**Background**

Research groups that study colonoscopy want an instrument that drives itself through the bowel, because pushing a stiff endoscope from outside stretches the colon and hurts. They need a tethered colon inspection robot with a camera, lights, air, water and a tool channel, for bench simulators and animal studies. The maker is a small medical-device workshop. It can machine, cut gears, print, cast, form sheet and assemble electronics, and it buys moulding, die casting, fine printing and catalogue parts outside.

**Goals**

- Drive at 30 mm/s while pulling 1 N of tether drag, and steer.
- Reach 1.7 m into the colon.
- Follow bends of 80 mm centre-line radius in a bowel opened to 45 mm.
- Show the way ahead and report orientation.
- Let worn running parts be changed with hand tools.

**Constraints**

- Ten a year, at no more than 2,500 US dollars each, with tooling spread over the first ten.
- Rigid part at most 34 mm wide, 29 mm high and 75 mm long. At most 50 g with the first stretch of tether.
- Supply 12 V, 1.9 W in all. The existing control box has a keyed socket of 2 x 13 ways at 1.25 mm pitch.
- Air and water arrive at 0.3 bar through male Luer locks to ISO 80369-7.
- Tools are flexible forceps up to 2.4 mm in diameter, with a stiff tip up to 15 mm long.
- It must bear a hand's grip of 50 N, a knock of 20 N on the camera, and a tether pull of 20 N, straight or sideways. A stalled robot is drawn out by its tether.
- Surfaces on mucosa stay at or below 41 °C, and nothing exposed may scrape or catch tissue.
- It works in fluid and is rinsed between runs. It isn't sterilised.

## Design

## What the bowel asks of the drive

The bowel closes on the body from any side, so a drive on the belly alone would leave the back rubbing. The pull is 1 N. At an assumed wet friction of 0.4, the bowel must press with 1 / 0.4 = 2.5 N in all.

A rigid body at the brief's limits, 75 x 34 mm, sweeps √(91.5² + 37.5²) − 57.5 = 41 mm in the 80 mm bend. The bowel gives 45 mm, so a one-piece body will do.

## Choosing the layout

| Choice | Taken | Alternative, and why it loses |
|---|---|---|
| Grip | Four soft treads, two above and two below | Two treads below: the upper wall drags |
| Motors | Two, one a side | One can't steer by speed. Four, with their encoders, need 23 + 12 = 35 cores, and the plug has 26 ways |
| Motor position | Lengthwise | Across: a 34 mm unit fills the whole permitted width |
| Turning the drive 90° | One worm shaft between two wheels | Bevels need axes that meet, and the axles pass 4.1 mm from the shaft's |
| Camera | Sensor head in the nose, electronics outside the patient | One-piece: 0.5 W at the tip instead of 0.08 W |
| Shells | Milled ABS | Moulds at an assumed 8,000 dollars add 800 to each robot. Aluminium breaks the mass limit |

The body is a 30 x 18.8 mm section with its four long edges cut at 30°, and a tread stands beside each cut. The camera lies in the middle, 5.5 mm in diameter, and the inner tread runs pass about 0.9 mm from it. The motors lie in the seam, 9.3 mm either side of centre.

## Two treads from one worm

Each 6 mm motor has a 64:1 gearhead and turns a double worm at 20,000 / 64 = 312 rpm unloaded. Four starts on 11 teeth give 114 rpm at the pulleys. With the tread's neutral line at 4.45 mm radius, that is 53 mm/s. A single start would give 13 mm/s, which is too slow.

If both worm sections had the same hand, both treads would run the right way without more gears, but their thrusts would add to about 7 N at stall. Opposite hands cancel the thrust while both treads pull alike. The price is a pair of 20-tooth spurs that reverses each upper tread.

Torque on one side at 1 N total pull:

- Each tread needs 0.25 N of pull, plus an estimated 0.35 N to carry its cast bends round, still to be tested.
- Two treads: 2 x 0.60 x 4.45 = 5.3 mNm at the pulleys.
- At 2.75:1 and a worm efficiency of 0.64 (friction 0.2): 3.0 mNm at the worm.
- The gearmotor gives 0.22 x 64 x 0.7 = 9.9 mNm at stall, and half of that is its rating.
- Speed at this load: 53 x (1 − 3.0 / 9.9) = 37 mm/s.

The worm's front end runs in a 3.175 mm ball bearing and its rear end on the gearhead. The bearing's outer ring can float 0.5 mm, so the gearhead alone sets the worm lengthwise.

## Treads without a tensioner

A bought timing belt has a cord and a hard back. Plain silicone is softer on mucosa and can carry a carpet of small pillars, but it stretches. The teeth are therefore 0.8 mm high, in grooves 1.0 mm deep with steep 10° flanks. In the drive pulley they must pass the pull and the drag of the bends, 0.6 N a tread, and whether they skip is to be tested. A rib inside the tread runs in a track in each pulley and keeps the tread off the slot walls.

The tread lies without tension, so its outer run bows out by 1.3 mm. The robot is 25.6 mm high when free, and about 23 mm over the end pulleys.

## Pieces, materials and processes

| Piece | Material | Process, and what it asks |
|---|---|---|
| Shells | ABS | Milled. Rooms open to the seam, inside corners have a cutter's radius |
| Double worms | Stainless 303 | Turned. A neck between the two hands |
| Worm wheels | Acetal | Hobbed, then pressed on hexagons |
| Wheel spurs | Acetal | Turned and hobbed |
| Idler spurs | PPSU | Hobbed. An unlike plastic to run against acetal |
| Pulleys | Acetal | Turned, grooves milled |
| Treads | Silicone | Cast in a small two-part mould |
| Tether anchor | PPSU | Milled. Epoxy bonds to it |
| Plug hood, keys | ABS | Milled |
| Port tubes | PPSU | Sawn from tube |
| Gearhead seals | Foam | Cut from sheet |
| Sensor board | FR4 | Etched and assembled |

The shells' seats for motors and camera have 0.05 mm of play on the diameter, and 14 axles screw into them. A resin print would need those seats and threads finished by hand. Worm wheels can't be cut in one with the pulley or spur that carries them, because a hob would strike its larger rim, 2.35 or 1.3 mm away.

Gearmotors, bearings, camera, lamps, hoses and screws are bought. The axles are brass 00-90 screws, half an inch long. They stand still while the acetal hubs turn on them.

## Keeping heat and water out of the wrong places

The head's 0.08 W is estimated to warm the tip by 3 K on tissue. At 0.5 W the same barrel would rise by about 19 K, well past the limit. The camera's bridge board therefore sits in the plug hood.

The tread slots are open, so fluid reaches the gears. The electrical parts are sealed one by one: a foam washer at each gearhead shaft, a shrunk sleeve over the motor joint, and epoxy over the encoder and lead roots. Two holes in the upper ridge help rinsing.

## A tether that pulls on a cord

The tether is 2 m long and carries 23 cores in a 26-way plug: four for the motors, eight for the encoders, five for the camera, two for the lamps and four for the orientation sensor. The leads of camera, lamps and sensor run in a trough between the lower treads. An aramid cord is cut 20 mm shorter than all the leads and stretches 4 mm at 20 N, so it takes the pull alone. It ends at the anchor, whose waist the shells shut in, and at the plug hood, whose wings give two fingers a hold.

The tool tube has a 2.8 mm bore and bends of about 100 mm radius. A 15 mm stiff tip needs 2.4 + 15² / (8 x 101) = 2.7 mm. The silicone hoses are stretched over the port tubes and Luer fittings, and tied.

## Assembly and service

1. Lay each tread round its pulleys and press the wheels on their hexagons.
2. Glue the lamps and the tool tube into the lower shell. Put in the lower tread sets from inside, and screw in their axles.
3. Wire drives, camera and anchor in a comb at the bench, pot the anchor, and lower them in together.
4. Fit port tubes, sensor board and upper tread sets to the upper shell.
5. Close with two bolts in front and two screws behind. Add hoses, plug hood and tape wrap.

Drives, camera and anchor are bonded to neither shell. With the tape off and four screws out they lift out together, on the lamps' long leads, and every tread and pulley comes out after its axle.

## Check against the brief

- **30 mm/s at 1 N:** 37 mm/s worked out. To be tested, with tread skip, grip and steering.
- **Reach 1.7 m:** met for length, with a 2 m tether. Its drag in the colon is to be tested.
- **Bend:** met for room. A 67.6 x 30 mm body sweeps 36 mm of the 45.
- **Size:** met, at 30 x 25.6 x 67.6 mm of 34 x 29 x 75.
- **Mass 50 g:** met by estimate, at 40 g. Aluminium shells would add about 22 g.
- **Power 1.9 W:** met in running, at about 1.2 W before the control box's losses. Missed with both motors stalled: 1.08 W for them, 0.5 camera, 0.24 lamps and 0.08 logic already make 1.9 W, and the box's losses come on top. The box must hold each motor to half its stall current: 0.54 + 0.82 = 1.36 W leaves 0.54 W for its losses, which have to be measured, and about 4.9 mNm still exceeds the 3.0 needed.
- **View and orientation:** the nose camera's view is to be tested by the light of the two dimmed lamps alone, with its own ring dark. Orientation is to be tested too: the sensor board has its place and leads, but its chip isn't drawn, and must be chosen first.
- **Control box and Luer locks:** met, by a keyed plug of 2 x 13 ways at 1.25 mm and female Luer locks to ISO 80369-7.
- **Tools:** met in the body's bends, by 0.1 mm. Missed with the tether in an 80 mm bend, when it hugs the inner wall: the tube then runs at about 57.5 + 5 = 62.5 mm, and the tip needs 2.4 + 15² / (8 x 62.5) = 2.85 mm. The tube needs a wider bore, and the lower shell a wider hole and trough, to be tested in that bend.
- **0.3 bar:** tightness of the tied joints to be tested.
- **Tether pull 20 N:** 13 MPa under each cord stop. The crimps and the sideways pull are to be tested. A stalled robot's treads slide at about 0.4 x 2.5 = 1 N; the tether's drag on the way out has to be measured.
- **Camera knock 20 N:** about 15 MPa in the stop behind it. To be tested.
- **Grip 50 N:** to be tested. The shells meet face to face, so the screws don't squeeze the drives.
- **41 °C:** missed. A pig's body is at about 39 °C, so the tip is estimated at 42 °C on its tissue, and at 46 °C after standing in gas, a rise of 7 K. The camera's ring of LEDs must stay dark: it takes about 3 V x 20 mA = 0.06 of the head's 0.08 W, and the other 0.02 W warms the tip in gas by 7 x 0.02 / 0.08 = 1.8 K, to 40.8 °C. That leaves out the lamps' 2 x 3.2 V x 20 mA = 0.13 W, so they must be dimmed until the tip keeps to 41 °C. Measure it, and the skin over the lamps and a stalled motor, before any animal study.
- **Nothing that catches tissue:** missed. Slot rims are rounded to 0.5 mm, but the worms' front bearings lie open 0.2 mm behind the nose face, and the reversing spurs lie open beside the upper treads. Both places need watching, and both must be closed: a smooth cover over each pair of spurs, and a cap over each bearing. The axle wells and screw seats lie open too, with unrounded mouths, and need smooth plugs. At its rear end each slot leaves 6.4 − 5.15 = 1.25 mm, where the tread can draw tissue in, as it can at the front end in reverse; these gaps must be narrowed. The covers will stand out of the skin, for which the size limits leave room, but may take some grip from the upper treads. The model that follows has none of the changes in this list yet, and the motors' current limit, the covers, caps and plugs, the slot gaps, the tool tube and the cooler camera head hold up its release. So does the buyer's answer on worn motors.
- **Fluid and rinsing:** to be tested, with the seals under fluid.
- **Hand-tool service:** met for treads, pulleys and gears. Missed for the motors, whose leads are soldered and potted. Would the buyer send a robot with a worn motor back to the workshop? If not, room has to be found for connectors.
- **Cost:** not costed. It must be priced against the 2,500 dollars, tooling included, before release. Milled shells, catalogue gearmotors and screws as axles serve it.

Another weak spot is the wall between each front bolt's seat and the spur bay, which thins to about 0.3 mm at its crest. The crest must be milled down to where the wall is thicker.

design.py (build123d, millimetres) builds the pieces and their assembly, and ends with product, the parts list, where each made piece names the folder of its shop programs. Its other words: bodies: what moves as one, the first standing still; joins: how the copies of a body hold; joints: a tree, each at 0 in the pose drawn; couples: gears, screws, belts and cables; rolls: how it runs on the floor; cables: drawn only; order: each copy with the way it comes from, and how far; show: about six seconds of the product at work; along: threaded on before the wire is fixed; yearly: how many are made in a year; spec: the ratings, loads, sizes and flows of such a product; drives: what moves each axis; tools: tool points with their payload. Part 1 of 2:

FILE: design.py
"""A tethered robot that crawls through the colon on four silicone treads.

The nose points to -y and its face lies at y = 0. Heights of the shells count from their seam.
Each tread leans outward by TILT and has its own two directions: "out", away from the body's
middle line, and "across", along its axles toward the robot's flank.
"""
from functools import cache
from math import acos, atan2, cos, degrees, pi, radians, sin, sqrt, tan

from build123d import *


# Body
LENGTH, WIDTH, SHELL_H = 60, 30, 9.4
SEAM_EDGE = 0.1  # the shells close face to face, and their broken edges draw the seam
TILT = 30
COS, SIN = cos(radians(TILT)), sin(radians(TILT))
SHOULDER_OUT, SHOULDER_R = 13.2, 4
BODY_L, TAIL_R = 56.5, 2
BROW_Z, BROW_R = 2, 9
CHIN_Z, CHIN_R, CHIN_ANGLE = 2, 6.5, 58
CHEEK_X, CHEEK_R, NOSE_EDGE_R = 15.4, 4.5, 1.2
BOSS_D, BOSS_L, BOSS_ROOT_R, BOSS_EDGE_R = 7.4, 1.8, 0.8, 0.5
COLLAR_W, COLLAR_H, COLLAR_OUT, COLLAR_R, COLLAR_EDGE_R = 29, 6.5, 11.7, 2.5, 0.6
HOSE_BOSS_D, HOSE_BOSS_BLEND = 5.2, 0.85
FLUTE_W, FLUTE_FLANK, FLUTE_R = 3.4, 40, 1.2  # the vee along the middle of the upper ridge
RINSE_D, RINSE_YS = 1.5, (23, 52)  # two holes in the flute, one at each end of the sensor's slot

# Treads and pulleys: MXL pitch
PITCH, PULLEY_TEETH, PITCH_LINE = 2.032, 13, 0.254
GROOVE_FLOOR, GROOVE_DEPTH, GROOVE_FLANK, GROOVE_R = 1, 1, 10, 0.41
PULLEY_R = PULLEY_TEETH * PITCH / pi / 2 - PITCH_LINE
SPAN, TREAD_TEETH = 9 * PITCH, 47
TREAD_BACK, TREAD_W, TREAD_IN, TREAD_EDGE_R = 1.2, 4, 0.65, 0.2
TREAD_R, NEUTRAL_R = PULLEY_R + TREAD_BACK, PULLEY_R + 0.5  # a tread has no cord, and keeps its length at the neutral line
# A tread's inner run is straight. Its outer run leaves the end pulleys at BOW_ANGLE, eases over two shoulders and bows out in a crown.
# The robot is 23 high over the end pulleys; the bows stand 1.3 beyond that until the bowel presses them onto the middle pulleys
BOW_ANGLE, CROWN_ANGLE, BOW_EASE = 25, 5, 7  # the shoulders' radius is BOW_EASE more than that round a pulley
CROWN_EASE = BOW_EASE + (SPAN - BOW_EASE * sin(radians(BOW_ANGLE))) / sin(radians(CROWN_ANGLE))
BOW = BOW_EASE * (1 - cos(radians(BOW_ANGLE))) + (CROWN_EASE - BOW_EASE) * (1 - cos(radians(CROWN_ANGLE)))
TOOTH_BASE, TOOTH_TIP, TOOTH_H = 1.1, 0.76, 0.8  # deeper and steeper than an MXL tooth, so that a slack tread without a cord stays in mesh
PILLAR_D, PILLAR_H, PILLAR_PITCH, PILLAR_ROWS = 0.14, 0.07, 0.32, 13
PILLAR_ROW_STEP = PILLAR_PITCH * sin(radians(60))
GUIDE_W, GUIDE_TIP, GUIDE_H, TRACK_W, TRACK_DEPTH = 1, 0.7, 0.45, 1.1, GROOVE_DEPTH + 0.1  # a rib inside the tread runs in a track of each pulley
FIRST_AXLE = {1: 6.9, -1: 10.4}  # upper and lower treads
SLOT_IN, SLOT_OUT, BAY_OUT, BAY_END, BAY_BLEND = 0.4, 4.9, 5.9, 21, 0.8
SLOT_LEAD, SLOT_TRAIL = {1: 5.8, -1: 6.1}, 6.4
SLOT_R = 1.6  # the cutter's radius
NOTCH_OUT, NOTCH_R, RIM_R = 6.8, 0.4, 0.5
END_PLAY, EDGE, LEAD_IN = 0.1, 0.15, 0.3
PLAY, BOND = 0.05, 0.02  # on a diameter that is bonded, and round what the shells only shut in; a bond line
HUB_IN = SLOT_IN + END_PLAY
THRUST_D, THRUST_L = 2.2, TREAD_IN - HUB_IN  # a boss at each end of a hub takes the thrust, so that no rim or tooth meets a wall

# Gearing
WORM_X = 9.3
WORM_MODULE, WORM_STARTS, WHEEL_TEETH, LEAD_ANGLE, PRESSURE_ANGLE = 0.4, 4, 11, 31, 20
WORM_FLANK = 23  # the pressure angle as it shows in a section along the worm's axis
WORM_PITCH_R = WORM_STARTS * WORM_MODULE / sin(radians(LEAD_ANGLE)) / 2
WORM_R, WORM_ROOT_R = WORM_PITCH_R + WORM_MODULE, WORM_PITCH_R - 1.25 * WORM_MODULE
WORM_LEAD = WORM_STARTS * pi * WORM_MODULE / cos(radians(LEAD_ANGLE))
WORM_GROOVE = WORM_LEAD / WORM_STARTS / 2 + 0.04  # along the axis, on the pitch line
WORM_L, WORM_SHANK_D, WORM_COLLAR_D, WORM_COLLAR_L = 3.2, 2, 1.5, 0.5
WHEEL_PITCH_R = WHEEL_TEETH * WORM_MODULE / cos(radians(LEAD_ANGLE)) / 2
WHEEL_W, WHEEL_IN, WHEEL_BACKLASH = 2, 7, 0.1
WHEEL_END = WHEEL_IN + WHEEL_W + THRUST_L
AXLE_OUT = WORM_X * SIN + WORM_PITCH_R + WHEEL_PITCH_R
POCKET_L, POCKET_OUT, POCKET_R = 8.4, 12, 1.25  # a wheel's tips clear the floor and the corners of its pocket by 0.15 at full end play
SPUR_MODULE, SPUR_TEETH, SPUR_W, SPUR_IN, SPUR_BACKLASH = 0.4, 20, 0.8, SLOT_OUT, 0.08  # they lie open beside the upper treads, their tips flush with the skin
SPUR_R = SPUR_MODULE * (SPUR_TEETH + 2) / 2
WHEEL_Y = {1: FIRST_AXLE[1] + SPUR_MODULE * SPUR_TEETH, -1: FIRST_AXLE[-1]}
HEX_AF, HEX_PRESS, HUB_D, HUB_BORE = 2.5, 0.03, 3.4, 1.3

# Brass screws 00-90 x 1/2 inch: fillister heads as axles, round heads as bolts in front. Screws in the collar, dowels
SCREW_D, SCREW_PITCH, SCREW_L, SCREW_HOLE, SCREW_SLOT = 1.194, 0.282, 12.7, 1.3, 0.3
AXLE_HEAD_D, AXLE_HEAD_H, AXLE_CROWN, AXLE_SEAT = 2.05, 1.2, 0.3, 10.4
AXLE_HOLE, AXLE_WELL, AXLE_EXIT, DRILL_POINT = 1.25, 2.25, -5, 0.3  # a point of 118 deg is 0.3 x d long
WELL_END = AXLE_SEAT + DRILL_POINT * (AXLE_WELL - AXLE_HEAD_D)
BOLT_X, BOLT_Y, BOLT_SEAT, SPOT_FACE_D = 13.1, 2.8, {1: 5.5, -1: 5.2}, {1: 2.4, -1: 2.6}
HEAD_D, HEAD_H, NUT_AF, NUT_H = 2.26, 1.04, 1.98, 1.19
TAIL_SCREW_X, TAIL_SCREW_Y, TAIL_SCREW_L, TAIL_SEAT, TAIL_RECESS = 8, 58.5, 8, 4.6, 3.3  # ISO 4762 M1.6, heads sunk
TAIL_SCREW_D, TAIL_SCREW_PITCH, TAIL_SCREW_HOLE, TAIL_TAP_DEPTH, TAIL_DRILL_DEPTH = 1.6, 0.35, 1.7, 4.2, 4.9
DOWEL_X, DOWEL_Y, DOWEL_D, DOWEL_L = 13.6, 36, 1, 4
DOWEL_HOLE, DOWEL_DEPTH = 1.05, {1: 2.4, -1: 2}  # slip fits: the closed shells keep the dowels in

# Drive unit: 6 mm coreless motor, 64:1 gearhead and encoder
MOTOR_D, GEARHEAD_Y, GEARHEAD_L, MOTOR_L, ENCODER_L, GEARHEAD_RATIO = 6, 22.6, 15, 15, 4, 64
MOTOR_Y = GEARHEAD_Y + GEARHEAD_L
ENCODER_Y = MOTOR_Y + MOTOR_L
OUTPUT_D, OUTPUT_L, OUTPUT_FLAT = 1.5, 3.3, 0.55
COUPLING_D, COUPLING_Y, COUPLING_L, COUPLING_BORE_L, SET_SCREW_Y = 5.4, 18.5, 3.3, 2.7, 20.3
COUPLING_CHAMFER = 0.7  # clears the upper wheel's spur
COUPLING_REAR_CHAMFER = 0.5  # clears the wall that stops the gearhead
SET_SCREW_D, SET_SCREW_L, SET_SCREW_PITCH = 1.6, 2, 0.35
SEAL_D, SEAL_BORE, SEAL_T = 4, 1.4, 1.2  # squeezed to 0.8 between coupling and gearhead
SEAL_Y = (COUPLING_Y + COUPLING_L + GEARHEAD_Y - SEAL_T) / 2
# A shrunk sleeve seals the joint of gearhead and motor, and ends before the rear axles pass. The unit's tail is brushed, and has a wide bay
SLEEVE_T, SLEEVE_L, SLEEVE_RELIEF = 0.05, 4, 0.1
SLEEVE_Y = MOTOR_Y - SLEEVE_L / 2
COAT_T, COAT_LAP, COAT_RELIEF = 0.15, 1.4, 0.4
COAT_Y, COAT_END = ENCODER_Y - COAT_LAP, ENCODER_Y + ENCODER_L + COAT_T
TERMINALS = {"motor +": (ENCODER_Y, 0.9), "motor -": (ENCODER_Y, -0.9), "encoder": (ENCODER_Y + 1, 0)}  # y, z
CRADLE_D, SLEEVE_WAY_D = MOTOR_D + PLAY, MOTOR_D + 2 * (SLEEVE_T + SLEEVE_RELIEF)
SLEEVE_WAY_Y, SLEEVE_WAY_END = SLEEVE_Y - 1, SLEEVE_Y + SLEEVE_L + 1
# A key on each gearhead and on the camera lies in a pocket of the seam, so that none of them is bonded to a shell
KEY_L, KEY_W, KEY_H, KEY_POCKET_R, DRIVE_KEY_Y, CAMERA_KEY_Y = 3.5, 2.4, 1, 0.4, 30.5, 1

# Bearing R09
BEARING_BORE, BEARING_D, BEARING_W, BEARING_Y = 1.016, 3.175, 1.191, 0.2
BALL_D, BALL_CIRCLE_R, JOURNAL_D, BEARING_SEAT_D = 0.635, 1.05, 1, 3.2  # the outer ring floats in its seat, and its balls keep it on the worm
BEARING_FLOAT = 0.5  # room behind the outer ring, so that the gearhead alone sets the worm lengthwise
BEARING_SEAT_END = BEARING_Y + BEARING_W + BEARING_FLOAT

# Anchor of the tether: a cup whose waist the collar shuts in
HOLD_FRONT, HOLD_END = 3.2, COAT_END + COAT_RELIEF
ANCHOR_W, ANCHOR_H, ANCHOR_Z, ANCHOR_R, ANCHOR_Y, ANCHOR_END = 11.4, 5, 1.2, 0.8, 55.9, 63
WAIST_W, WAIST_Y, WAIST_END, CUP_W, CUP_H, CUP_R = 9.6, HOLD_END - PLAY, LENGTH + PLAY, 8.2, 3.6, 0.8
STOP_D, STOP_L = 1.5, 1.6

# Rooms in the shells, open to the seam: x from, x to, y from, y to, depth, corner radius
CAMERA_D, CAMERA_OUT, CAMERA_END = 5.5, 4.6, 19
HOLD = (-8.2, 8.2, HOLD_FRONT, HOLD_END, CAMERA_D / 2, SLOT_R)
TETHER_WAY = {up: (-WAIST_W / 2 - PLAY, WAIST_W / 2 + PLAY, HOLD_END - 4, LENGTH + 3, ANCHOR_H / 2 + up * ANCHOR_Z + PLAY, SLOT_R) for up in (1, -1)}
ANCHOR_BAY = (-7, 7, ANCHOR_Y - 3, HOLD_END, TETHER_WAY[1][4], POCKET_R)
# In the lower shell a wall stays between the coupling's bay and the gearhead's, and stops the gearhead's face
COUPLING_BAY = {1: (6, 12.4, COUPLING_Y - 0.7, GEARHEAD_Y + 0.6, 3.1, POCKET_R), -1: (5.8, 12.8, COUPLING_Y - 0.7, GEARHEAD_Y - 0.6, 2.9, POCKET_R)}
GEARHEAD_BAY = (5, 13.6, GEARHEAD_Y, GEARHEAD_Y + 2.6, 3.1, POCKET_R)
ENCODER_BAY = (6, 13.6, COAT_Y - 1, HOLD_END, MOTOR_D / 2 + COAT_T + COAT_RELIEF, POCKET_R)
DRIVE_KEY_X, CAMERA_KEY_X = WORM_X + MOTOR_D / 2, CAMERA_D / 2
DRIVE_KEY_WAY, CAMERA_KEY_WAY = [(x - KEY_H, x + KEY_H + KEY_POCKET_R, y - PLAY / 2, y + KEY_L + PLAY / 2, (KEY_W + PLAY) / 2, KEY_POCKET_R)
                                 for x, y in ((DRIVE_KEY_X, DRIVE_KEY_Y), (CAMERA_KEY_X, CAMERA_KEY_Y))]
LED_WAY = (4, 11.4, HOLD_FRONT, HOLD_FRONT + 1.8, 4.9, 0.85)
LINK_WAY = (-5.5, 5.5, HOLD_FRONT, HOLD_FRONT + 2.2, 3.8, 0.85)
LAMP_WAY = (-0.5, 0.5, HOLD_FRONT + 1.7, CAMERA_END + 3.5, 3.3, KEY_POCKET_R)  # under the camera and through its stop
CAMERA_STOP_W, CAMERA_STOP_L, CAMERA_STOP_H = 2.4, 2, 1.4
WORM_WAY_D, WORM_WAY_Y, SHANK_WAY_D = 4.763, 8, 2.6

# Camera, lamps and sensor
RING_R, RING_LEDS, RING_CLOCK, RING_WELL_D, RING_DEPTH, LENS_D = 1.8, 6, 10, 5, 0.4, 2.3
LED_D, LED_Z, LED_L, LED_LEG_PITCH, LED_LEG_L = 3, -4.4, 4.4, 2.54, 0.9
LED_HOLE = 3.1
BOARD_L, BOARD_H, BOARD_T, BOARD_Y, BOARD_TOP = 13.6, 7.7, 0.8, 34.5, 8.8
BOARD_SLOT_L, BOARD_SLOT_W = 15.4, 2
PAD_HOLE, PAD_PITCH, PAD_EDGE, PAD_FIRST = 0.5, 1.4, 1.05, 1.2

# Air, water and tool channels
PORT_X, PORT_Z, PORT_BORE, PORT_TUBE_D, PORT_HOLE, PORT_Y = 2.4, 6.35, 1.52, 2, 2.05, 1.8
RIDGE_RELIEF = (-4.7, 4.7, 12, 46, PORT_Z, SLOT_R)  # a room of the upper shell
HOSE_D, HOSE_BORE, SOCKET_D, SOCKET_L, SPIGOT_L = 3.175, 1.59, 3.5, 3, 3
TIE_IN, TIE_L, TIE_BORE, TIE_THREAD = 0.9, 1.2, 3.1, 0.3
BITE = 0.09  # silicone is drawn so far into what it is stretched over
TOOL_Z, TOOL_HOLE, TOOL_HOLE_END = -7, 3.2, 25
MOUTH = (-1.5, 1.5, 1, 6.9, 1.4)  # takes the feather edge off the tool channel's mouth
TROUGH_Y, TROUGH_W, TROUGH_START_D = 23.5, 3.25, 3.5
OVERTUBE_D, OVERTUBE_BORE, OVERTUBE_Y = 3.175, 2.8, 7  # the 2.8 working channel of an endoscope
TOOL_RISE_Y, TOOL_LEVEL_Y, TOOL_TAIL_Z = 30, 72, -2.6  # bends of R100, which pass forceps of 2.4 with a rigid tip of 15
FORCEPS_D, JAW_L, JAW_PIVOT_Y, CLEVIS_L, JAW_PIN_D, JAW_LEAF = 1.8, 7, 14, 8, 0.5, 0.35
STEM_END, TOOL_FEED, JAW_OPEN = 37, 25, 80

# Tether: 2 m long, drawn with its end fittings close behind the wrap
TAPER_Y, BUNDLE_Y, BUNDLE_HOSE, BUNDLE_TOOL_Z = 78, 108, (1.65, 2.3), -0.5
FAN_Y, FITTING_Y, FITTING_GRIP, FAN_HOSE = 122, 140, 4, (4.2, 5.2)
NEEDLE_D, NEEDLE_BORE, LUER_D, LUER_L, VALVE_D, VALVE_L = 2.1, 1.6, 6, 12, 6.5, 8
PLUG_W, PLUG_H, PLUG_L, PLUG_GAP = 18.3, 4.9, 7, 0.3
HOOD_Y, HOOD_W, HOOD_H, HOOD_L, HOOD_R, HOOD_FLOOR, WINGS_W, WINGS_T = 150, 21.5, 8, 10.5, 2.5, 1.5, 30, 3.5  # the plug's hood
PLUG_IN = HOOD_L - PLUG_L / 2
# The camera's USB bridge and regulators lie across the hood, under the leads, so that their heat stays outside the patient
BRIDGE_W, BRIDGE_L, BRIDGE_T, BRIDGE_PAD, HOOD_LANES_Z = 16, 4.5, 1.8, 1, -0.3
BRIDGE_Y, BRIDGE_Z = (HOOD_FLOOR + PLUG_IN) / 2, BOND - PLUG_H / 2 - PLUG_GAP
TAPE_T = 0.4
WRAP_ROWS = [  # y, width, bottom, top, corner radius
    (68, 11.8, -4.6, 8.3, 4), (76, 11.8, -4.6, 8.3, 4), (84, 11.6, -4.45, 8.05, 3.9), (92, 10.9, -3.7, 6.6, 3.5),
    (100, 10.5, -2.8, 4.9, 3.2), (106, 10.4, -2.5, 4.35, 3.2), (112, 10.4, -2.5, 4.3, 3.2)]
SENSOR_HOLE, SENSOR_HOLE_D = (-1.55, 1.3), 1.05  # its four wires share one hole of the anchor
LANES = {  # each lead: x and z in the anchor, x and z in the wrap, diameter, colour
    "right motor +": ((-2.5, 2.4), (-3.7, 2.25), 0.9, "orange"), "right encoder": ((-3.5, 1.2), (-4.2, 1.35), 1.1, "light grey"),
    "right motor -": ((-2.5, 0), (-4.15, 0.3), 0.9, "black"),
    "left motor +": ((2.5, 2.4), (3.7, 2.25), 0.9, "red"), "left encoder": ((3.5, 1.2), (4.2, 1.35), 1.1, "light grey"),
    "left motor -": ((2.5, 0), (4.15, 0.3), 0.9, "black"),
    "camera": ((0.8, 0.15), (3.05, -0.6), 1.4, "black"),
    "lamp +": ((1.85, 1.25), (2.7, 0.5), 0.4, "yellow"), "lamp -": ((-1.3, -0.2), (-2.3, -1.65), 0.4, "black"),
    "sensor 3V3": ((-1.35, 1.1), (-2.95, -0.7), 0.4, "green"), "sensor GND": ((-1.35, 1.5), (-2.9, 0), 0.4, "green"),
    "sensor SCL": ((-1.75, 1.1), (-3.7, -1.1), 0.4, "blue"), "sensor SDA": ((-1.75, 1.5), (-3.5, -0.5), 0.4, "white"),
    "pull cord": ((0, 2.1), (0, 1.35), 0.5, "yellow")}
ANCHOR_HOLES = [(SENSOR_HOLE, SENSOR_HOLE_D), *[(place, round(d + PLAY, 2)) for lane, (place, _, d, _) in LANES.items() if "sensor" not in lane]]
CORD_X, CORD_Z = LANES["pull cord"][0]
HOOD_HOLES = [((x, z + HOOD_LANES_Z), d) for (x, z), d in ANCHOR_HOLES]

SEAM = (AXLE_OUT + TREAD_R + BOW - TREAD_EDGE_R) * COS - (TREAD_IN + TREAD_EDGE_R) * SIN + TREAD_EDGE_R  # on a flat floor it stands on its treads' inner edges
HOOD_Z = HOOD_H / 2 - SEAM  # the hood lies on the floor
SIDES, LEVELS = (1, -1), (1, -1)  # left and right; upper and lower
FOOT = (Align.CENTER, Align.CENTER, Align.MIN)


def pulley_axles(up):
    return [FIRST_AXLE[up] + k * SPAN for k in range(3)]


def axles(up):
    return sorted({*pulley_axles(up), WHEEL_Y[up]})


def tread_plane(side, up, y=0, across=0, out=AXLE_OUT):
    """z along the axles toward the flank, y out of the body."""
    along, outward = Vector(side * COS, 0, -up * SIN), Vector(side * SIN, 0, up * COS)
    return Plane(along * across + outward * out + Vector(0, y, 0), x_dir=outward.cross(along), z_dir=along)


def slot_plane(side, up, out):
    """x across the tread, z out of the body or into it, y along the robot."""
    along = Vector(side * COS, 0, -up * SIN)
    return Plane(Vector(side * SIN, 0, up * COS) * out, x_dir=along, z_dir=along.cross(Vector(0, 1, 0)))


def station(y):
    """The cross-section at y; it looks forward."""
    return Plane.XZ.offset(-y)


def rounded_box(x0, x1, y0, y1, radius):
    with BuildSketch() as box:
        with Locations(((x0 + x1) / 2, (y0 + y1) / 2)):
            RectangleRounded(x1 - x0, y1 - y0, radius)
    return box.sketch


def octagon(width, high, shoulder, radius):
    """The body's section: a rectangle whose corners are cut square to the treads."""
    top_x, flank_z = (shoulder - high * COS) / SIN, (shoulder - width / 2 * SIN) / COS
    right = [(top_x, -high), (width / 2, -flank_z), (width / 2, flank_z), (top_x, high)]
    with BuildSketch() as section:
        Polygon(*right, *[(-x, -z) for x, z in right], align=None)
        fillet(section.vertices(), radius)
    return section.sketch


def collar_section():
    outline = octagon(COLLAR_W, COLLAR_H, COLLAR_OUT, COLLAR_R)
    with BuildSketch() as section:
        add(outline)
        with Locations((PORT_X, PORT_Z), (-PORT_X, PORT_Z)):
            Circle(HOSE_BOSS_D / 2)
        fillet([v for v in section.vertices() if v.Y > PORT_Z and abs(v.X) < PORT_X + HOSE_BOSS_D], HOSE_BOSS_BLEND)
    return section.sketch


def slot_outline(up):
    """A tread's slot as seen along "out"; an upper one has a wider bay in front, where the spurs run."""
    front, end = FIRST_AXLE[up] - SLOT_LEAD[up], pulley_axles(up)[-1] + SLOT_TRAIL
    with BuildSketch() as slot:
        add(rounded_box(SLOT_IN, SLOT_OUT, front, end, SLOT_R))
        if up > 0:
            add(rounded_box(SLOT_IN, BAY_OUT, front, BAY_END, SLOT_R))
            fillet(slot.vertices().sort_by_distance((SLOT_OUT, BAY_END, 0))[0], BAY_BLEND)
    return slot.sketch


def wheel_pocket(up):
    """The blind pocket of a worm wheel, beside its slot."""
    return rounded_box(SLOT_OUT - 1, WHEEL_END + END_PLAY, WHEEL_Y[up] - POCKET_L / 2, WHEEL_Y[up] + POCKET_L / 2, POCKET_R)


def rooms(up):
    single = [RIDGE_RELIEF, ANCHOR_BAY] if up > 0 else [LINK_WAY]
    paired = [COUPLING_BAY[up], ENCODER_BAY, DRIVE_KEY_WAY] + [LED_WAY, GEARHEAD_BAY] * (up < 0)
    return [HOLD, TETHER_WAY[up], CAMERA_KEY_WAY, *single, *[(*sorted((side * x0, side * x1)), *rest) for x0, x1, *rest in paired for side in SIDES]]


def s_bend(start, end):
    """Two equal arcs between two points, leaving and arriving along y."""
    start, end = Vector(start), Vector(end)
    middle = (start + end) / 2
    return [Edge.make_tangent_arc(start, (0, 1, 0), middle), Edge.make_tangent_arc(end, (0, -1, 0), middle)]


def tool_rise():
    return s_bend((0, TOOL_RISE_Y, TOOL_Z), (0, TOOL_LEVEL_Y, TOOL_TAIL_Z))


@cache
def skin():
    section, collar = octagon(WIDTH, SHELL_H, SHOULDER_OUT, SHOULDER_R), collar_section()
    chin = radians(CHIN_ANGLE)
    with BuildPart() as nose:
        with BuildSketch(Plane.YZ):
            with BuildLine():
                brow = JernArc((0, BROW_Z), (0, 1), BROW_R, -80)
                jaw = JernArc((0, -CHIN_Z), (0, -1), CHIN_R, CHIN_ANGLE)
                throat = Line(jaw @ 1, jaw @ 1 + Vector(sin(chin), -cos(chin)) * 14)
                Line(brow @ 0, jaw @ 0)
                cap = Line(brow @ 1, brow @ 1 + (brow % 1) * 14)
                Polyline(cap @ 1, (LENGTH, (cap @ 1).Y), (LENGTH, (throat @ 1).Y), throat @ 1)
            make_face()
        extrude(amount=CHEEK_X, both=True)
        fillet([e for e in nose.edges() if abs(e.center().X) > CHEEK_X - 0.01 and e.center().Y < 20], CHEEK_R)
    with BuildPart() as body:
        extrude(station(BODY_L) * section, amount=BODY_L + 1)
        fillet(body.faces().sort_by(Axis.Y)[-1].edges(), TAIL_R)
        add(nose.part, mode=Mode.INTERSECT)
        flanks = [f for f in body.faces() if f.bounding_box().size.Y > BODY_L / 2]
        fillet([e for f in flanks for e in f.edges() if e.bounding_box().max.Y < 15], NOSE_EDGE_R)
        # Tether collar with the two hose bosses
        extrude(station(LENGTH) * collar, amount=LENGTH - BODY_L + 2 * TAIL_R)
        fillet(body.faces().sort_by(Axis.Y)[-1].edges(), COLLAR_EDGE_R)
        # Camera boss
        with BuildSketch(station(-BOSS_L)):
            Circle(BOSS_D / 2)
        extrude(amount=-2 * BOSS_L)
        fillet([e for e in body.edges(Select.NEW) if e.center().Y > -BOSS_L / 2], BOSS_ROOT_R)
        fillet(body.faces().sort_by(Axis.Y)[0].edges(), BOSS_EDGE_R)
    return body.part


def turned(*outline):
    """A round piece from its half section, as (radius, z)."""
    with BuildPart() as part:
        with BuildSketch(Plane.XZ):
            Polygon(*outline, align=None)
        revolve(axis=Axis.Z)
    return part.part


def drilled(plane, d, depth, mouth=0, point=DRILL_POINT):
    """A blind hole with the drill's point and a chamfered mouth, into -z of the plane."""
    entry = [(d / 2, -mouth), (d / 2 + mouth, 0)] if mouth else []
    return plane.location * turned((0, 1), (0, -depth - point * d), (d / 2, -depth), *entry, (d / 2 + mouth, 1))


def axle_bore():
    """The well ends in the drill's cone, which leads the axle in and seats its head."""
    thread, hole, well, step = SCREW_D / 2, AXLE_HOLE / 2, AXLE_WELL / 2, (SLOT_IN + SLOT_OUT) / 2
    return turned((0, AXLE_EXIT), (thread, AXLE_EXIT), (thread, step), (hole, step), (hole, WELL_END - DRILL_POINT * (AXLE_WELL - AXLE_HOLE)),
                  (well, WELL_END), (well, WIDTH / 2), (0, WIDTH / 2))


def notch_outline(side):
    """The opening in the nose for an upper tread and its spur, as seen from the front."""
    middle, high = (SLOT_IN + BAY_OUT) / 2, 9
    out = NOTCH_OUT + high / 2
    with BuildSketch() as notch:
        with Locations((side * (middle * COS + out * SIN), out * COS - middle * SIN)):
            RectangleRounded(BAY_OUT - SLOT_IN, high, NOTCH_R, rotation=-side * TILT)
    return notch.sketch


@cache
def slotted(up):
    """Half the skin with its two tread slots. Their rims slide on the bowel, and are rounded all the way."""
    outside, slot, notches = skin(), slot_outline(up), [notch_outline(side) for side in SIDES] * (up > 0)
    ridge_x = (SLOT_IN + SHELL_H * SIN) / COS
    with BuildPart() as part:
        add(outside)
        split(bisect_by=Plane.XY, keep=Keep.TOP if up > 0 else Keep.BOTTOM)
        chamfer(part.faces().sort_by(Axis.Z)[0 if up > 0 else -1].edges(), SEAM_EDGE)
        for side in SIDES:
            extrude(slot_plane(side, up, -1) * slot, amount=SHOULDER_OUT + 2, dir=tread_plane(side, up).y_dir, mode=Mode.SUBTRACT)
        for notch in notches:
            extrude(station(FIRST_AXLE[1] - SLOT_LEAD[1] + SLOT_R) * notch, amount=4, mode=Mode.SUBTRACT)
        fillet([e for e in part.edges().filter_by(Axis.Y) if abs(abs(e.center().X) - ridge_x) < 0.01], RIM_R)
    return part.part


@cache
def shell(up):
    """What the two shells have in common."""
    blank, pocket, bore = slotted(up), wheel_pocket(up), axle_bore()
    with BuildPart() as part:
        add(blank)
        for x0, x1, y0, y1, depth, radius in rooms(up):
            extrude(rounded_box(x0, x1, y0, y1, radius), amount=up * depth, mode=Mode.SUBTRACT)
        # Camera seat, 5.5
        with BuildSketch(station(-CAMERA_OUT)):
            Circle((CAMERA_D + PLAY) / 2)
        extrude(amount=-CAMERA_OUT - HOLD_FRONT, mode=Mode.SUBTRACT)
        for side in SIDES:
            # Seat of the R09 bearing, room for the worm, and the cradle of the 6 mm drive unit
            for d, y0, y1 in ((BEARING_SEAT_D, -1, BEARING_SEAT_END), (SHANK_WAY_D, 0, WORM_WAY_Y), (WORM_WAY_D, WORM_WAY_Y, GEARHEAD_Y + 0.3),
                              (CRADLE_D, GEARHEAD_Y, COAT_Y), (SLEEVE_WAY_D, SLEEVE_WAY_Y, SLEEVE_WAY_END)):
                with BuildSketch(station(y0)):
                    with Locations((side * WORM_X, 0)):
                        Circle(d / 2)
                extrude(amount=y0 - y1, mode=Mode.SUBTRACT)
            with Locations((side * WORM_X, WORM_WAY_Y, 0)):
                Sphere(WORM_WAY_D / 2, rotation=(90, 0, 0), mode=Mode.SUBTRACT)
            # Pocket of the worm wheel
            extrude(slot_plane(side, up, 0) * pocket, amount=POCKET_OUT, dir=tread_plane(side, up).y_dir, mode=Mode.SUBTRACT)
            # Axles: a well for the head, a slip fit through the shoulder, and a thread through the ridge
            for y in axles(up):
                add(tread_plane(side, up, y).location * bore, mode=Mode.SUBTRACT)
            add(drilled(Plane((side * DOWEL_X, DOWEL_Y, 0), z_dir=(0, 0, -up)), DOWEL_HOLE, DOWEL_DEPTH[up], LEAD_IN), mode=Mode.SUBTRACT)
        # Front bolts: a hole through each cheek, and a round seat for the head or the nut
        for d, z in ((SCREW_HOLE, 0), (SPOT_FACE_D[up], BOLT_SEAT[up])):
            with BuildSketch(Plane.XY.offset(up * z)):
                with Locations((BOLT_X, BOLT_Y), (-BOLT_X, BOLT_Y)):
                    Circle(d / 2)
            extrude(amount=up * SHELL_H, mode=Mode.SUBTRACT)
    return part.part


def flute_section():
    slope, high = tan(radians(FLUTE_FLANK)), SHELL_H + 1
    low = SHELL_H - FLUTE_W / 2 * slope
    with BuildSketch() as section:
        Polygon((0, low), ((high - low) / slope, high), ((low - high) / slope, high), align=None)
        fillet(section.vertices().sort_by(Axis.Y)[0], FLUTE_R)
    return section.sketch


def make_upper_shell():
    blank, flute = shell(1), flute_section()
    with BuildPart() as part:
        add(blank)
        extrude(station(LENGTH) * flute, amount=LENGTH, mode=Mode.SUBTRACT)
        # Ways of the port tubes, and sockets for 1/8 inch hose, which swells to 3.4 on its tube
        with BuildSketch(station(-1)):
            with Locations((PORT_X, PORT_Z), (-PORT_X, PORT_Z)):
                Circle(PORT_HOLE / 2)
        extrude(amount=-1 - LENGTH, mode=Mode.SUBTRACT)
        for side in SIDES:
            add(drilled(Plane((side * PORT_X, LENGTH, PORT_Z), z_dir=(0, 1, 0)), SOCKET_D, SOCKET_L, LEAD_IN, point=0), mode=Mode.SUBTRACT)
        # Slot of the sensor board, and the holes at its ends
        with BuildSketch():
            with Locations((0, BOARD_Y)):
                SlotOverall(BOARD_SLOT_L, BOARD_SLOT_W, rotation=90)
            with Locations(*[(0, y) for y in RINSE_YS]):
                Circle(RINSE_D / 2)
        extrude(amount=SHELL_H, mode=Mode.SUBTRACT)
        for side in SIDES:
            add(drilled(Plane((side * TAIL_SCREW_X, TAIL_SCREW_Y, 0), z_dir=(0, 0, -1)), TAIL_SCREW_D, TAIL_DRILL_DEPTH), mode=Mode.SUBTRACT)
    return part.part


def tail_recess(side):
    """Room for a tail screw's head, open to the rear."""
    x, r = side * TAIL_SCREW_X, TAIL_RECESS / 2
    return rounded_box(x - r, x + r, TAIL_SCREW_Y - r, LENGTH + TAIL_RECESS, r - 0.05)


def make_lower_shell():
    blank = shell(-1)
    with BuildPart() as part:
        add(blank)
        # Stop behind the camera
        with Locations((0, CAMERA_END + CAMERA_STOP_L / 2, -CAMERA_D / 2)):
            Box(CAMERA_STOP_W, CAMERA_STOP_L, CAMERA_STOP_H, align=FOOT)
        # Groove of the lamps' leads
        x0, x1, y0, y1, depth, radius = LAMP_WAY
        extrude(rounded_box(x0, x1, y0, y1, radius), amount=-depth, mode=Mode.SUBTRACT)
        # Tool channel for 1/8 inch tube: a hole through the chin, then a trough that rises to the collar
        with BuildSketch(station(-1)):
            with Locations((0, TOOL_Z)):
                Circle(TOOL_HOLE / 2)
        extrude(amount=-1 - TOOL_HOLE_END, mode=Mode.SUBTRACT)
        extrude(Plane.XY.offset(TOOL_Z) * rounded_box(*MOUTH), amount=-TOOL_HOLE, mode=Mode.SUBTRACT)
        with BuildSketch(Plane.XY.offset(TOOL_Z)):
            with Locations((0, TROUGH_Y)):
                Circle(TROUGH_START_D / 2)
        extrude(amount=-TOOL_Z, mode=Mode.SUBTRACT)
        with BuildLine() as way:
            Line((0, TROUGH_Y, TOOL_Z), (0, TOOL_RISE_Y, TOOL_Z))
            add(tool_rise())
        with BuildSketch(station(TROUGH_Y)):
            with Locations((0, TOOL_Z / 2)):
                SlotCenterToCenter(-TOOL_Z, TROUGH_W, rotation=90)
        sweep(path=way.wire(), mode=Mode.SUBTRACT)
        # Seats of the 3 mm lamps
        with BuildSketch(station(-1)):
            with Locations((WORM_X, LED_Z), (-WORM_X, LED_Z)):
                Circle(LED_HOLE / 2)
        extrude(amount=-1 - HOLD_FRONT, mode=Mode.SUBTRACT)
        with BuildSketch():
            with Locations((TAIL_SCREW_X, TAIL_SCREW_Y), (-TAIL_SCREW_X, TAIL_SCREW_Y)):
                Circle(TAIL_SCREW_HOLE / 2)
        extrude(amount=-SHELL_H, mode=Mode.SUBTRACT)
        for side in SIDES:
            extrude(Plane.XY.offset(-TAIL_SEAT) * tail_recess(side), amount=-SHELL_H, mode=Mode.SUBTRACT)
    return part.part


def polar(r, angle):
    return r * cos(angle), r * sin(angle)


def gear_outline(module, teeth, backlash, helix=0, first=0):
    """Involute teeth, one of them centred at the angle first."""
    pitch_r = module * teeth / cos(radians(helix)) / 2
    pressure = atan2(tan(radians(PRESSURE_ANGLE)), cos(radians(helix)))
    base_r, root_r, tip_r = pitch_r * cos(pressure), pitch_r - 1.25 * module, pitch_r + module

    def half(r):
        slope = acos(min(base_r / r, 1))
        return pi / teeth / 2 - backlash / pitch_r / 2 + tan(pressure) - pressure - tan(slope) + slope

    with BuildSketch() as gear:
        with BuildLine():
            for k in range(teeth):
                middle = radians(first) + 2 * pi * k / teeth
                for way in (-1, 1):
                    flank = lambda r: polar(r, middle + way * half(r))
                    Line(flank(root_r), flank(base_r))
                    ThreePointArc(flank(base_r), flank((base_r + tip_r) / 2), flank(tip_r))
                ThreePointArc(*[polar(tip_r, middle + way * half(tip_r)) for way in (-1, 0, 1)])
                ThreePointArc(*[polar(root_r, middle + turn) for turn in (half(root_r), pi / teeth, 2 * pi / teeth - half(root_r))])
        make_face()
    return gear.sketch


def hub_outline(end, hexagon=None):
    """Half section of a pulley's or spur's hub, as (radius, across): round, or with a step for a hexagon, between its two thrust bosses."""
    bore, boss, r, face = HUB_BORE / 2, THRUST_D / 2, HUB_D / 2, end - THRUST_L
    corner = (HEX_AF + HEX_PRESS) / sqrt(3)
    tail = [(r, hexagon), (corner, hexagon), (corner, end + boss - corner)] if hexagon else [(r, face), (boss + THRUST_L, face)]
    return [(bore, HUB_IN + EDGE), (bore + EDGE, HUB_IN), (boss, HUB_IN), (boss + THRUST_L, TREAD_IN), (r, TREAD_IN), *tail,
            (boss, end), (bore + EDGE, end), (bore, end - EDGE)]


def wheel_on_hub(teeth, start, width, end, hexagon=None):
    with BuildPart() as part:
        with BuildSketch(Plane.XZ):
            Polygon(*hub_outline(end, hexagon), align=None)
        revolve(axis=Axis.Z)
        with BuildSketch(Plane.XY.offset(start)):
            add(teeth)
            Circle(HUB_D / 2 - 0.2, mode=Mode.SUBTRACT)
        extrude(amount=width)
        if hexagon:
            with BuildSketch(Plane.XY.offset(hexagon)):
                Circle(HUB_D)
                RegularPolygon((HEX_AF + HEX_PRESS) / 2, 6, major_radius=False, mode=Mode.SUBTRACT)
            extrude(amount=end - hexagon, mode=Mode.SUBTRACT)
    return part.part


def pulley_groove():
    """A groove on the +y side of the rim, drawn on past it."""
    floor, high = PULLEY_R - GROOVE_DEPTH, GROOVE_DEPTH + 0.2
    mouth = GROOVE_FLOOR / 2 + high * tan(radians(GROOVE_FLANK))
    with BuildSketch() as groove:
        Polygon((-GROOVE_FLOOR / 2, floor), (GROOVE_FLOOR / 2, floor), (mouth, floor + high), (-mouth, floor + high), align=None)
        fillet(groove.vertices().group_by(Axis.Y)[0], GROOVE_R)
    return groove.sketch


def pulley(end, hexagon=None):
    groove = pulley_groove()
    with BuildSketch() as rim:
        Circle(PULLEY_R)
        with PolarLocations(0, PULLEY_TEETH):
            add(groove, mode=Mode.SUBTRACT)
    blank = wheel_on_hub(rim.sketch, TREAD_IN, TREAD_W, end, hexagon)
    with BuildPart() as part:
        add(blank)
        # Track of the tread's guide rib
        with BuildSketch(Plane.XY.offset(TREAD_IN + TREAD_W / 2)):
            Circle(TREAD_R)
            Circle(PULLEY_R - TRACK_DEPTH, mode=Mode.SUBTRACT)
        extrude(amount=TRACK_W / 2, both=True, mode=Mode.SUBTRACT)
    return part.part


def make_free_pulley():
    return pulley(SLOT_OUT - END_PLAY)


def make_lower_drive_pulley():
    return pulley(WHEEL_END, WHEEL_IN)


def make_upper_drive_pulley():
    return pulley(BAY_OUT - END_PLAY, SPUR_IN)


def make_wheel_spur():
    return wheel_on_hub(gear_outline(SPUR_MODULE, SPUR_TEETH, SPUR_BACKLASH), SPUR_IN, SPUR_W, WHEEL_END, WHEEL_IN)


def hexagon_hole(width):
    """With a lead-in on the side that goes onto the hub first."""
    with BuildPart() as hole:
        with BuildSketch():
            RegularPolygon(HEX_AF / 2, 6, major_radius=False)
        extrude(amount=width)
        Cone(HEX_AF / 2 + EDGE, HEX_AF / 2 - EDGE, 2 * EDGE, align=FOOT)
    return hole.part


def make_idler_spur():
    teeth, hole = gear_outline(SPUR_MODULE, SPUR_TEETH, SPUR_BACKLASH, first=180 / SPUR_TEETH), hexagon_hole(SPUR_W)
    with BuildPart() as part:
        extrude(teeth, amount=SPUR_W)
        add(hole, mode=Mode.SUBTRACT)
    return part.part


def worm_wheel(hand):
    """A helical wheel; in its middle plane a tooth points to -y, at the worm."""
    twist = hand * degrees(WHEEL_W * tan(radians(LEAD_ANGLE)) / WHEEL_PITCH_R)
    teeth, hole = gear_outline(WORM_MODULE, WHEEL_TEETH, WHEEL_BACKLASH, LEAD_ANGLE, first=-90 - twist / 2), hexagon_hole(WHEEL_W)
    with BuildPart() as part:
        add(Solid.extrude_linear_with_rotation(teeth.face(), (0, 0, 0), (0, 0, WHEEL_W), twist))
        add(hole, mode=Mode.SUBTRACT)
    return part.part


def make_right_hand_wheel():
    return worm_wheel(1)


def make_left_hand_wheel():
    return worm_wheel(-1)


def groove_width(r):
    return WORM_GROOVE + 2 * (r - WORM_PITCH_R) * tan(radians(WORM_FLANK))


def groove_angle(up):
    """Where a groove of the worm faces its wheel, in the worm's own xy plane."""
    return up * (TILT - 90)


def worm_section(up):
    """The four-start thread for the lower wheel (right hand) or the upper wheel (left hand)."""
    twist = -up * 360 * WORM_L / WORM_LEAD
    half = lambda r: pi * groove_width(r) / WORM_LEAD
    radii = [WORM_ROOT_R + (WORM_R - WORM_ROOT_R) * k / 4 for k in range(5)]
    with BuildSketch() as lobes:
        with BuildLine():
            for k in range(WORM_STARTS):
                middle, step = radians(groove_angle(up) - twist / 2) + 2 * pi * k / WORM_STARTS, 2 * pi / WORM_STARTS
                for way in (-1, 1):
                    Spline(*[polar(r, middle + way * half(r)) for r in radii])
                ThreePointArc(*[polar(WORM_ROOT_R, middle + way * half(WORM_ROOT_R)) for way in (-1, 0, 1)])
                ThreePointArc(*[polar(WORM_R, middle + turn) for turn in (half(WORM_R), step / 2, step - half(WORM_R))])
        make_face()
    return Pos(0, 0, WHEEL_Y[up] - WORM_L / 2) * Solid.extrude_linear_with_rotation(lobes.face(), (0, 0, 0), (0, 0, WORM_L), twist)


def worm_outline():
    """Half section of the worm's shaft as (radius, z), from the journal's tip to the coupling's face."""
    shoulder, end = BEARING_Y + BEARING_W, COUPLING_Y + COUPLING_L
    journal, collar, shank, hub = JOURNAL_D / 2, WORM_COLLAR_D / 2, WORM_SHANK_D / 2, COUPLING_D / 2
    return [(journal - EDGE, BEARING_Y), (journal, BEARING_Y + EDGE), (journal, shoulder), (collar, shoulder),
            (collar, shoulder + WORM_COLLAR_L), (shank, shoulder + WORM_COLLAR_L + shank - collar), (shank, COUPLING_Y),
            (hub - COUPLING_CHAMFER, COUPLING_Y), (hub, COUPLING_Y + COUPLING_CHAMFER), (hub, end - COUPLING_REAR_CHAMFER), (hub - COUPLING_REAR_CHAMFER, end)]


def make_double_worm():
    """Along z. The opposed hands cancel the thrust."""
    end, threads = COUPLING_Y + COUPLING_L, [worm_section(up) for up in LEVELS]
    bore = drilled(Plane.XY.offset(end), OUTPUT_D, COUPLING_BORE_L)
    with BuildPart() as part:
        with BuildSketch(Plane.XZ):
            Polygon((0, BEARING_Y), *worm_outline(), (0, end), align=None)
        revolve(axis=Axis.Z)
        add(threads)
        add(bore, mode=Mode.SUBTRACT)
        with BuildSketch(Plane.YZ):
            with Locations((0, SET_SCREW_Y)):
                Circle(SET_SCREW_D / 2)
        extrude(amount=COUPLING_D, both=True, mode=Mode.SUBTRACT)
    return part.part


def tread_line(r):
    """The line round a tread that passes its end pulleys at radius r, from the middle of the inner run."""
    bends = [(r, 180 - BOW_ANGLE), (r + BOW_EASE, BOW_ANGLE - CROWN_ANGLE)]
    with BuildLine():
        runs = [Line((0, -r), (SPAN, -r))]
        for radius, angle in (*bends, (r + CROWN_EASE, 2 * CROWN_ANGLE), *reversed(bends)):
            runs.append(JernArc(runs[-1] @ 1, runs[-1] % 1, radius, angle))
        runs.append(Line(runs[-1] @ 1, (0, -r)))
    return Wire([run.edge() for run in runs])


def round_tread(r, count, shift=0):
    """Places evenly spaced along that line, each with its y pointing outward."""
    line = tread_line(r)
    shares = [(k + shift) / count for k in range(count)]
    return [Location(line @ share, degrees(atan2(way.Y, way.X)) + 180) for share in shares for way in [line % share]]


def micropillar():
    with BuildPart() as part:
        with BuildSketch(Plane.XZ):
            RegularPolygon(PILLAR_D / 2, 6)
        extrude(amount=PILLAR_H, both=True)
    return part.part


def pillar_places():
    count = round(tread_line(TREAD_R).length / PILLAR_PITCH)
    plain, staggered = round_tread(TREAD_R, count), round_tread(TREAD_R, count, 0.5)
    return [Pos(0, 0, TREAD_W / 2 + (row - (PILLAR_ROWS - 1) / 2) * PILLAR_ROW_STEP) * place for row in range(PILLAR_ROWS) for place in (plain, staggered)[row % 2]]


def tread_inside():
    """The room that a tread goes round, between its teeth and over its guide rib."""
    lands, teeth = tread_line(PULLEY_R), [place * Pos(0, PULLEY_R - NEUTRAL_R) for place in round_tread(NEUTRAL_R, TREAD_TEETH)]
    with BuildPart() as room:
        with BuildSketch():
            make_face(lands.edges())
            with Locations(teeth):
                Polygon((-TOOTH_BASE / 2, 0.1), (-TOOTH_TIP / 2, -TOOTH_H), (TOOTH_TIP / 2, -TOOTH_H), (TOOTH_BASE / 2, 0.1), align=None, mode=Mode.SUBTRACT)
        extrude(amount=TREAD_W)
        with BuildSketch(Plane.YZ):
            with Locations((-PULLEY_R, TREAD_W / 2)):
                Polygon((GUIDE_H, -GUIDE_TIP / 2), (GUIDE_H, GUIDE_TIP / 2), (0, GUIDE_W / 2), (0, -GUIDE_W / 2), align=None)
        sweep(path=Pos(0, 0, TREAD_W / 2) * lands, mode=Mode.SUBTRACT)
    return room.part


def plain_tread():
    outline, inside = tread_line(TREAD_R), tread_inside()
    with BuildPart() as part:
        with BuildSketch():
            make_face(outline.edges())
        extrude(amount=TREAD_W)
        fillet(part.edges().filter_by(Plane.XY), TREAD_EDGE_R)
        add(inside, mode=Mode.SUBTRACT)
    return part.part


def make_tread():
    belt, pillar, places = plain_tread(), micropillar(), pillar_places()
    with BuildPart() as part:
        add(belt)
        with Locations(places):
            add(pillar, clean=False)
    return part.part


def anchor_section(width, high, radius):
    with BuildSketch() as section:
        with Locations((0, ANCHOR_Z)):
            RectangleRounded(width, high, radius)
    return section.sketch


def make_tether_anchor():
    """Held cup up at the bench, it takes the leads, which fill its holes, and is poured full. Its front flange bears on both shells."""
    outline, cup = anchor_section(ANCHOR_W, ANCHOR_H, ANCHOR_R), anchor_section(CUP_W, CUP_H, CUP_R)
    with BuildPart() as part:
        extrude(station(ANCHOR_END) * outline, amount=ANCHOR_END - ANCHOR_Y)
        extrude(station(ANCHOR_END) * cup, amount=ANCHOR_END - WAIST_Y, mode=Mode.SUBTRACT)
        with BuildSketch(station(WAIST_END)):
            Rectangle(2 * ANCHOR_W, 2 * ANCHOR_H)
            Rectangle(WAIST_W, 2 * ANCHOR_H, mode=Mode.SUBTRACT)
        extrude(amount=WAIST_END - WAIST_Y, mode=Mode.SUBTRACT)
        with BuildSketch(station(WAIST_Y)):
            for place, d in ANCHOR_HOLES:
                with Locations(place):
                    Circle(d / 2)
        extrude(amount=WAIST_Y - ANCHOR_Y, mode=Mode.SUBTRACT)
    return part.part

def hood_sections():
    """The hood's body, its wings and its pocket."""
    with BuildSketch() as body:
        RectangleRounded(HOOD_W, HOOD_H, HOOD_R)
    with BuildSketch() as wings:
        RectangleRounded(WINGS_W, HOOD_H, HOOD_R)
    with BuildSketch() as pocket:
        RectangleRounded(PLUG_W + 2 * PLUG_GAP, PLUG_H + 2 * PLUG_GAP, POCKET_R)
    return body.sketch, wings.sketch, pocket.sketch


def make_plug_hood():
    """Along y from its floor, on which the pull cord's second stop bears. Two fingers behind its wings draw a stalled robot out."""
    body, wings, pocket = hood_sections()
    with BuildPart() as part:
        extrude(station(HOOD_L) * body, amount=HOOD_L)
        extrude(station(HOOD_L) * wings, amount=WINGS_T)
        extrude(station(HOOD_L) * pocket, amount=HOOD_L - HOOD_FLOOR, mode=Mode.SUBTRACT)
        with BuildSketch(station(HOOD_FLOOR)):
            for place, d in HOOD_HOLES:
                with Locations(place):
                    Circle(d / 2)
        extrude(amount=HOOD_FLOOR, mode=Mode.SUBTRACT)
    return part.part


def key_section():
    """Hollowed to the barrel on which it is bonded; x counts from that barrel's surface."""
    with BuildSketch() as section:
        Rectangle(2 * KEY_H, KEY_W)
        with Locations((-MOTOR_D / 2, 0)):
            Circle(MOTOR_D / 2 + BOND, mode=Mode.SUBTRACT)
    return section.sketch


def make_key():
    section = key_section()
    with BuildPart() as part:
        extrude(section, amount=KEY_L)
    return part.part


def make_gearhead_seal():
    # A greased washer of closed-cell foam that turns with the shaft and keeps the wet out of the gearhead
    with BuildPart() as part:
        with BuildSketch():
            Circle(SEAL_D / 2)
            Circle(SEAL_BORE / 2, mode=Mode.SUBTRACT)
        extrude(amount=SEAL_T)
    return part.part


PORT_TUBE_L = LENGTH + SPIGOT_L - PORT_Y


def make_port_tube():
    # Lines the 1.52 bore from nose to collar, which is too deep to drill
    with BuildPart() as part:
        with BuildSketch():
            Circle(PORT_TUBE_D / 2)
            Circle(PORT_BORE / 2, mode=Mode.SUBTRACT)
        extrude(amount=PORT_TUBE_L)
    return part.part


PADS = [(PAD_FIRST + k * PAD_PITCH, PAD_EDGE - BOARD_H / 2) for k in range(4)]


def make_sensor_board():
    with BuildPart() as part:
        with BuildSketch():
            Rectangle(BOARD_L, BOARD_H)
            with Locations(PADS):
                Circle(PAD_HOLE / 2, mode=Mode.SUBTRACT)
        extrude(amount=BOARD_T)
    return part.part


# Bought pieces

def make_gearhead():
    # Three planetary stages of 4:1, drawn without their teeth
    r = MOTOR_D / 2
    return turned((0.77, 0), (r - 0.2, 0), (r, 0.2), (r, GEARHEAD_L), (2.4, GEARHEAD_L), (2.4, 4), (0.77, 4))


def make_gearhead_output():
    r = OUTPUT_D / 2
    shaft = turned((0, -OUTPUT_L), (r - EDGE, -OUTPUT_L), (r, EDGE - OUTPUT_L), (r, 4.05), (2.2, 4.05), (2.2, 11.5), (0, 11.5))
    with BuildPart() as part:
        add(shaft)
        with Locations((OUTPUT_FLAT, 0, -0.5)):
            Box(r, OUTPUT_D, OUTPUT_L, align=(Align.MIN, Align.CENTER, Align.MAX), mode=Mode.SUBTRACT)
    return part.part


def make_motor():
    r = MOTOR_D / 2
    return turned((0.42, 0), (r, 0), (r, MOTOR_L), (0.42, MOTOR_L), (0.42, MOTOR_L - 2), (2.5, MOTOR_L - 2), (2.5, 1.5), (0.42, 1.5))


def make_motor_rotor():
    """Pinion, coreless winding, commutator, and the shaft's end with the encoder's disc."""
    return turned((0, -3), (0.75, -3), (0.75, -0.5), (0.4, -0.5), (0.4, 1.55), (2.35, 1.55), (2.35, 11), (0.9, 11), (0.9, MOTOR_L - 2.05),
                  (0.4, MOTOR_L - 2.05), (0.4, MOTOR_L + 1.2), (2, MOTOR_L + 1.2), (2, MOTOR_L + 1.5), (0, MOTOR_L + 1.5))


def make_encoder():
    r = MOTOR_D / 2
    return turned((2.3, 0), (r, 0), (r, ENCODER_L - 0.2), (r - 0.2, ENCODER_L), (0, ENCODER_L), (0, 2.2), (2.3, 2.2))


SLEEVE_BORE = MOTOR_D + BOND


def make_motor_sleeve():
    """Shrunk over the joint of gearhead and motor on a film of epoxy, which it squeezes out."""
    r = SLEEVE_BORE / 2
    return turned((r, 0), (r + SLEEVE_T, 0), (r + SLEEVE_T, SLEEVE_L), (r, SLEEVE_L))


def make_motor_coat():
    """Brushed over the end of the motor's can, the encoder and the roots of the leads, which leave toward -x."""
    r, long = MOTOR_D / 2, COAT_END - COAT_Y
    cup = turned((r, 0), (r + COAT_T, 0), (r + COAT_T, long), (0, long), (0, long - COAT_T), (r, long - COAT_T))
    with BuildPart() as part:
        add(cup)
        with BuildSketch(Plane.YZ):
            for lane, (y, z) in TERMINALS.items():
                with Locations((z, y - COAT_Y)):
                    Circle((LANES[f"left {lane}"][2] + PLAY) / 2)
        extrude(amount=-MOTOR_D, mode=Mode.SUBTRACT)
    return part.part


def make_bearing_outer_ring():
    # Its row of balls is drawn as one ring
    r = BEARING_D / 2
    ring = turned((0.87, 0.2), (1.25, 0.2), (1.25, 0), (r - 0.1, 0), (r, 0.1), (r, BEARING_W - 0.1), (r - 0.1, BEARING_W),
                  (1.25, BEARING_W), (1.25, BEARING_W - 0.2), (0.87, BEARING_W - 0.2))
    with BuildPart() as part:
        add(ring)
        with Locations((0, 0, BEARING_W / 2)):
            Torus(BALL_CIRCLE_R, BALL_D / 2)
    return part.part


def make_bearing_inner_ring():
    ring = turned((BEARING_BORE / 2, 0), (0.84, 0), (0.84, BEARING_W), (BEARING_BORE / 2, BEARING_W))
    with BuildPart() as part:
        add(ring)
        with Locations((0, 0, BEARING_W / 2)):
            Torus(BALL_CIRCLE_R, BALL_D / 2 + 0.01, mode=Mode.SUBTRACT)
    return part.part


def make_camera():
    """Along z from its face, which has a well for the lens and the ring of lamps."""
    # The clear window that seals the well is left out
    r = CAMERA_D / 2
    return turned((0, RING_DEPTH), (RING_WELL_D / 2, RING_DEPTH), (RING_WELL_D / 2, 0), (r - 0.1, 0), (r, 0.1), (r, CAMERA_OUT + CAMERA_END), (0, CAMERA_OUT + CAMERA_END))


def make_camera_bridge():
    # The board and its parts are drawn as one block
    with BuildPart() as part:
        Box(BRIDGE_W, BRIDGE_L, BRIDGE_T, align=FOOT)
    return part.part


def make_camera_lens():
    with BuildPart() as part:
        Cylinder(LENS_D / 2, RING_DEPTH, align=FOOT)
        fillet(part.edges().sort_by(Axis.Z)[0], RING_DEPTH / 2)
    return part.part


def make_ring_led():
    with BuildPart() as part:
        with BuildSketch():
            RectangleRounded(0.85, 1.15, 0.25)
        extrude(amount=RING_DEPTH)
    return part.part


def make_led():
    with BuildPart() as part:
        Cylinder(LED_D / 2, LED_L, align=FOOT)
        fillet(part.edges().sort_by(Axis.Z)[-1], 0.45 * LED_D)
        with GridLocations(LED_LEG_PITCH, 0, 2, 1):
            Box(0.4, 0.4, LED_LEG_L, align=(Align.CENTER, Align.CENTER, Align.MAX))
    return part.part


def slotted_screw(head_d, head_h, crown):
    """00-90 x 1/2 inch, ASME B18.6.3."""
    with BuildPart() as part:
        Cylinder(head_d / 2, head_h, align=FOOT)
        fillet(part.edges().sort_by(Axis.Z)[-1], crown)
        with Locations((0, 0, -SCREW_L)):
            Cylinder(SCREW_D / 2, SCREW_L, align=FOOT)
        chamfer(part.edges().sort_by(Axis.Z)[0], EDGE)
        with Locations((0, 0, head_h)):
            Box(head_d, SCREW_SLOT, head_h, mode=Mode.SUBTRACT)
    return part.part


def make_front_bolt():
    return slotted_screw(HEAD_D, HEAD_H, 0.8 * HEAD_H)


def make_axle():
    # It is screwed into the middle ridge and stands still; the acetal hubs turn on its crests, at under 1 MPa in normal running
    return slotted_screw(AXLE_HEAD_D, AXLE_HEAD_H, AXLE_CROWN)


def make_tail_screw():
    r = TAIL_SCREW_D / 2
    blank = turned((0, -TAIL_SCREW_L), (r - EDGE, -TAIL_SCREW_L), (r, EDGE - TAIL_SCREW_L), (r, 0), (1.5, 0), (1.5, 1.45), (1.35, 1.6), (0, 1.6))
    with BuildPart() as part:
        add(blank)
        with BuildSketch(Plane.XY.offset(1.6)):
            RegularPolygon(0.75, 6, major_radius=False)
        extrude(amount=-0.7, mode=Mode.SUBTRACT)
    return part.part


def make_nut():
    with BuildPart() as part:
        with BuildSketch():
            RegularPolygon(NUT_AF / 2, 6, major_radius=False)
            Circle(SCREW_D / 2, mode=Mode.SUBTRACT)
        extrude(amount=NUT_H)
    return part.part


def make_set_screw():
    r = SET_SCREW_D / 2
    blank = turned((0, 0), (0, -SET_SCREW_L), (r - 0.2, -SET_SCREW_L), (r, 0.2 - SET_SCREW_L), (r, 0))
    with BuildPart() as part:
        add(blank)
        with BuildSketch():
            RegularPolygon(0.35, 6, major_radius=False)
        extrude(amount=-0.8, mode=Mode.SUBTRACT)
    return part.part


def make_dowel():
    r = DOWEL_D / 2
    return turned((0, 0), (r - 0.1, 0), (r, 0.1), (r, DOWEL_L - 0.1), (r - 0.1, DOWEL_L), (0, DOWEL_L))


def tube(edges, d, bore):
    with BuildPart() as part:
        with BuildLine() as way:
            add(edges)
        with BuildSketch(Plane(edges[0] @ 0, z_dir=(0, 1, 0))):
            Circle(d / 2)
            Circle(bore / 2, mode=Mode.SUBTRACT)
        sweep(path=way.wire())
    return part.part
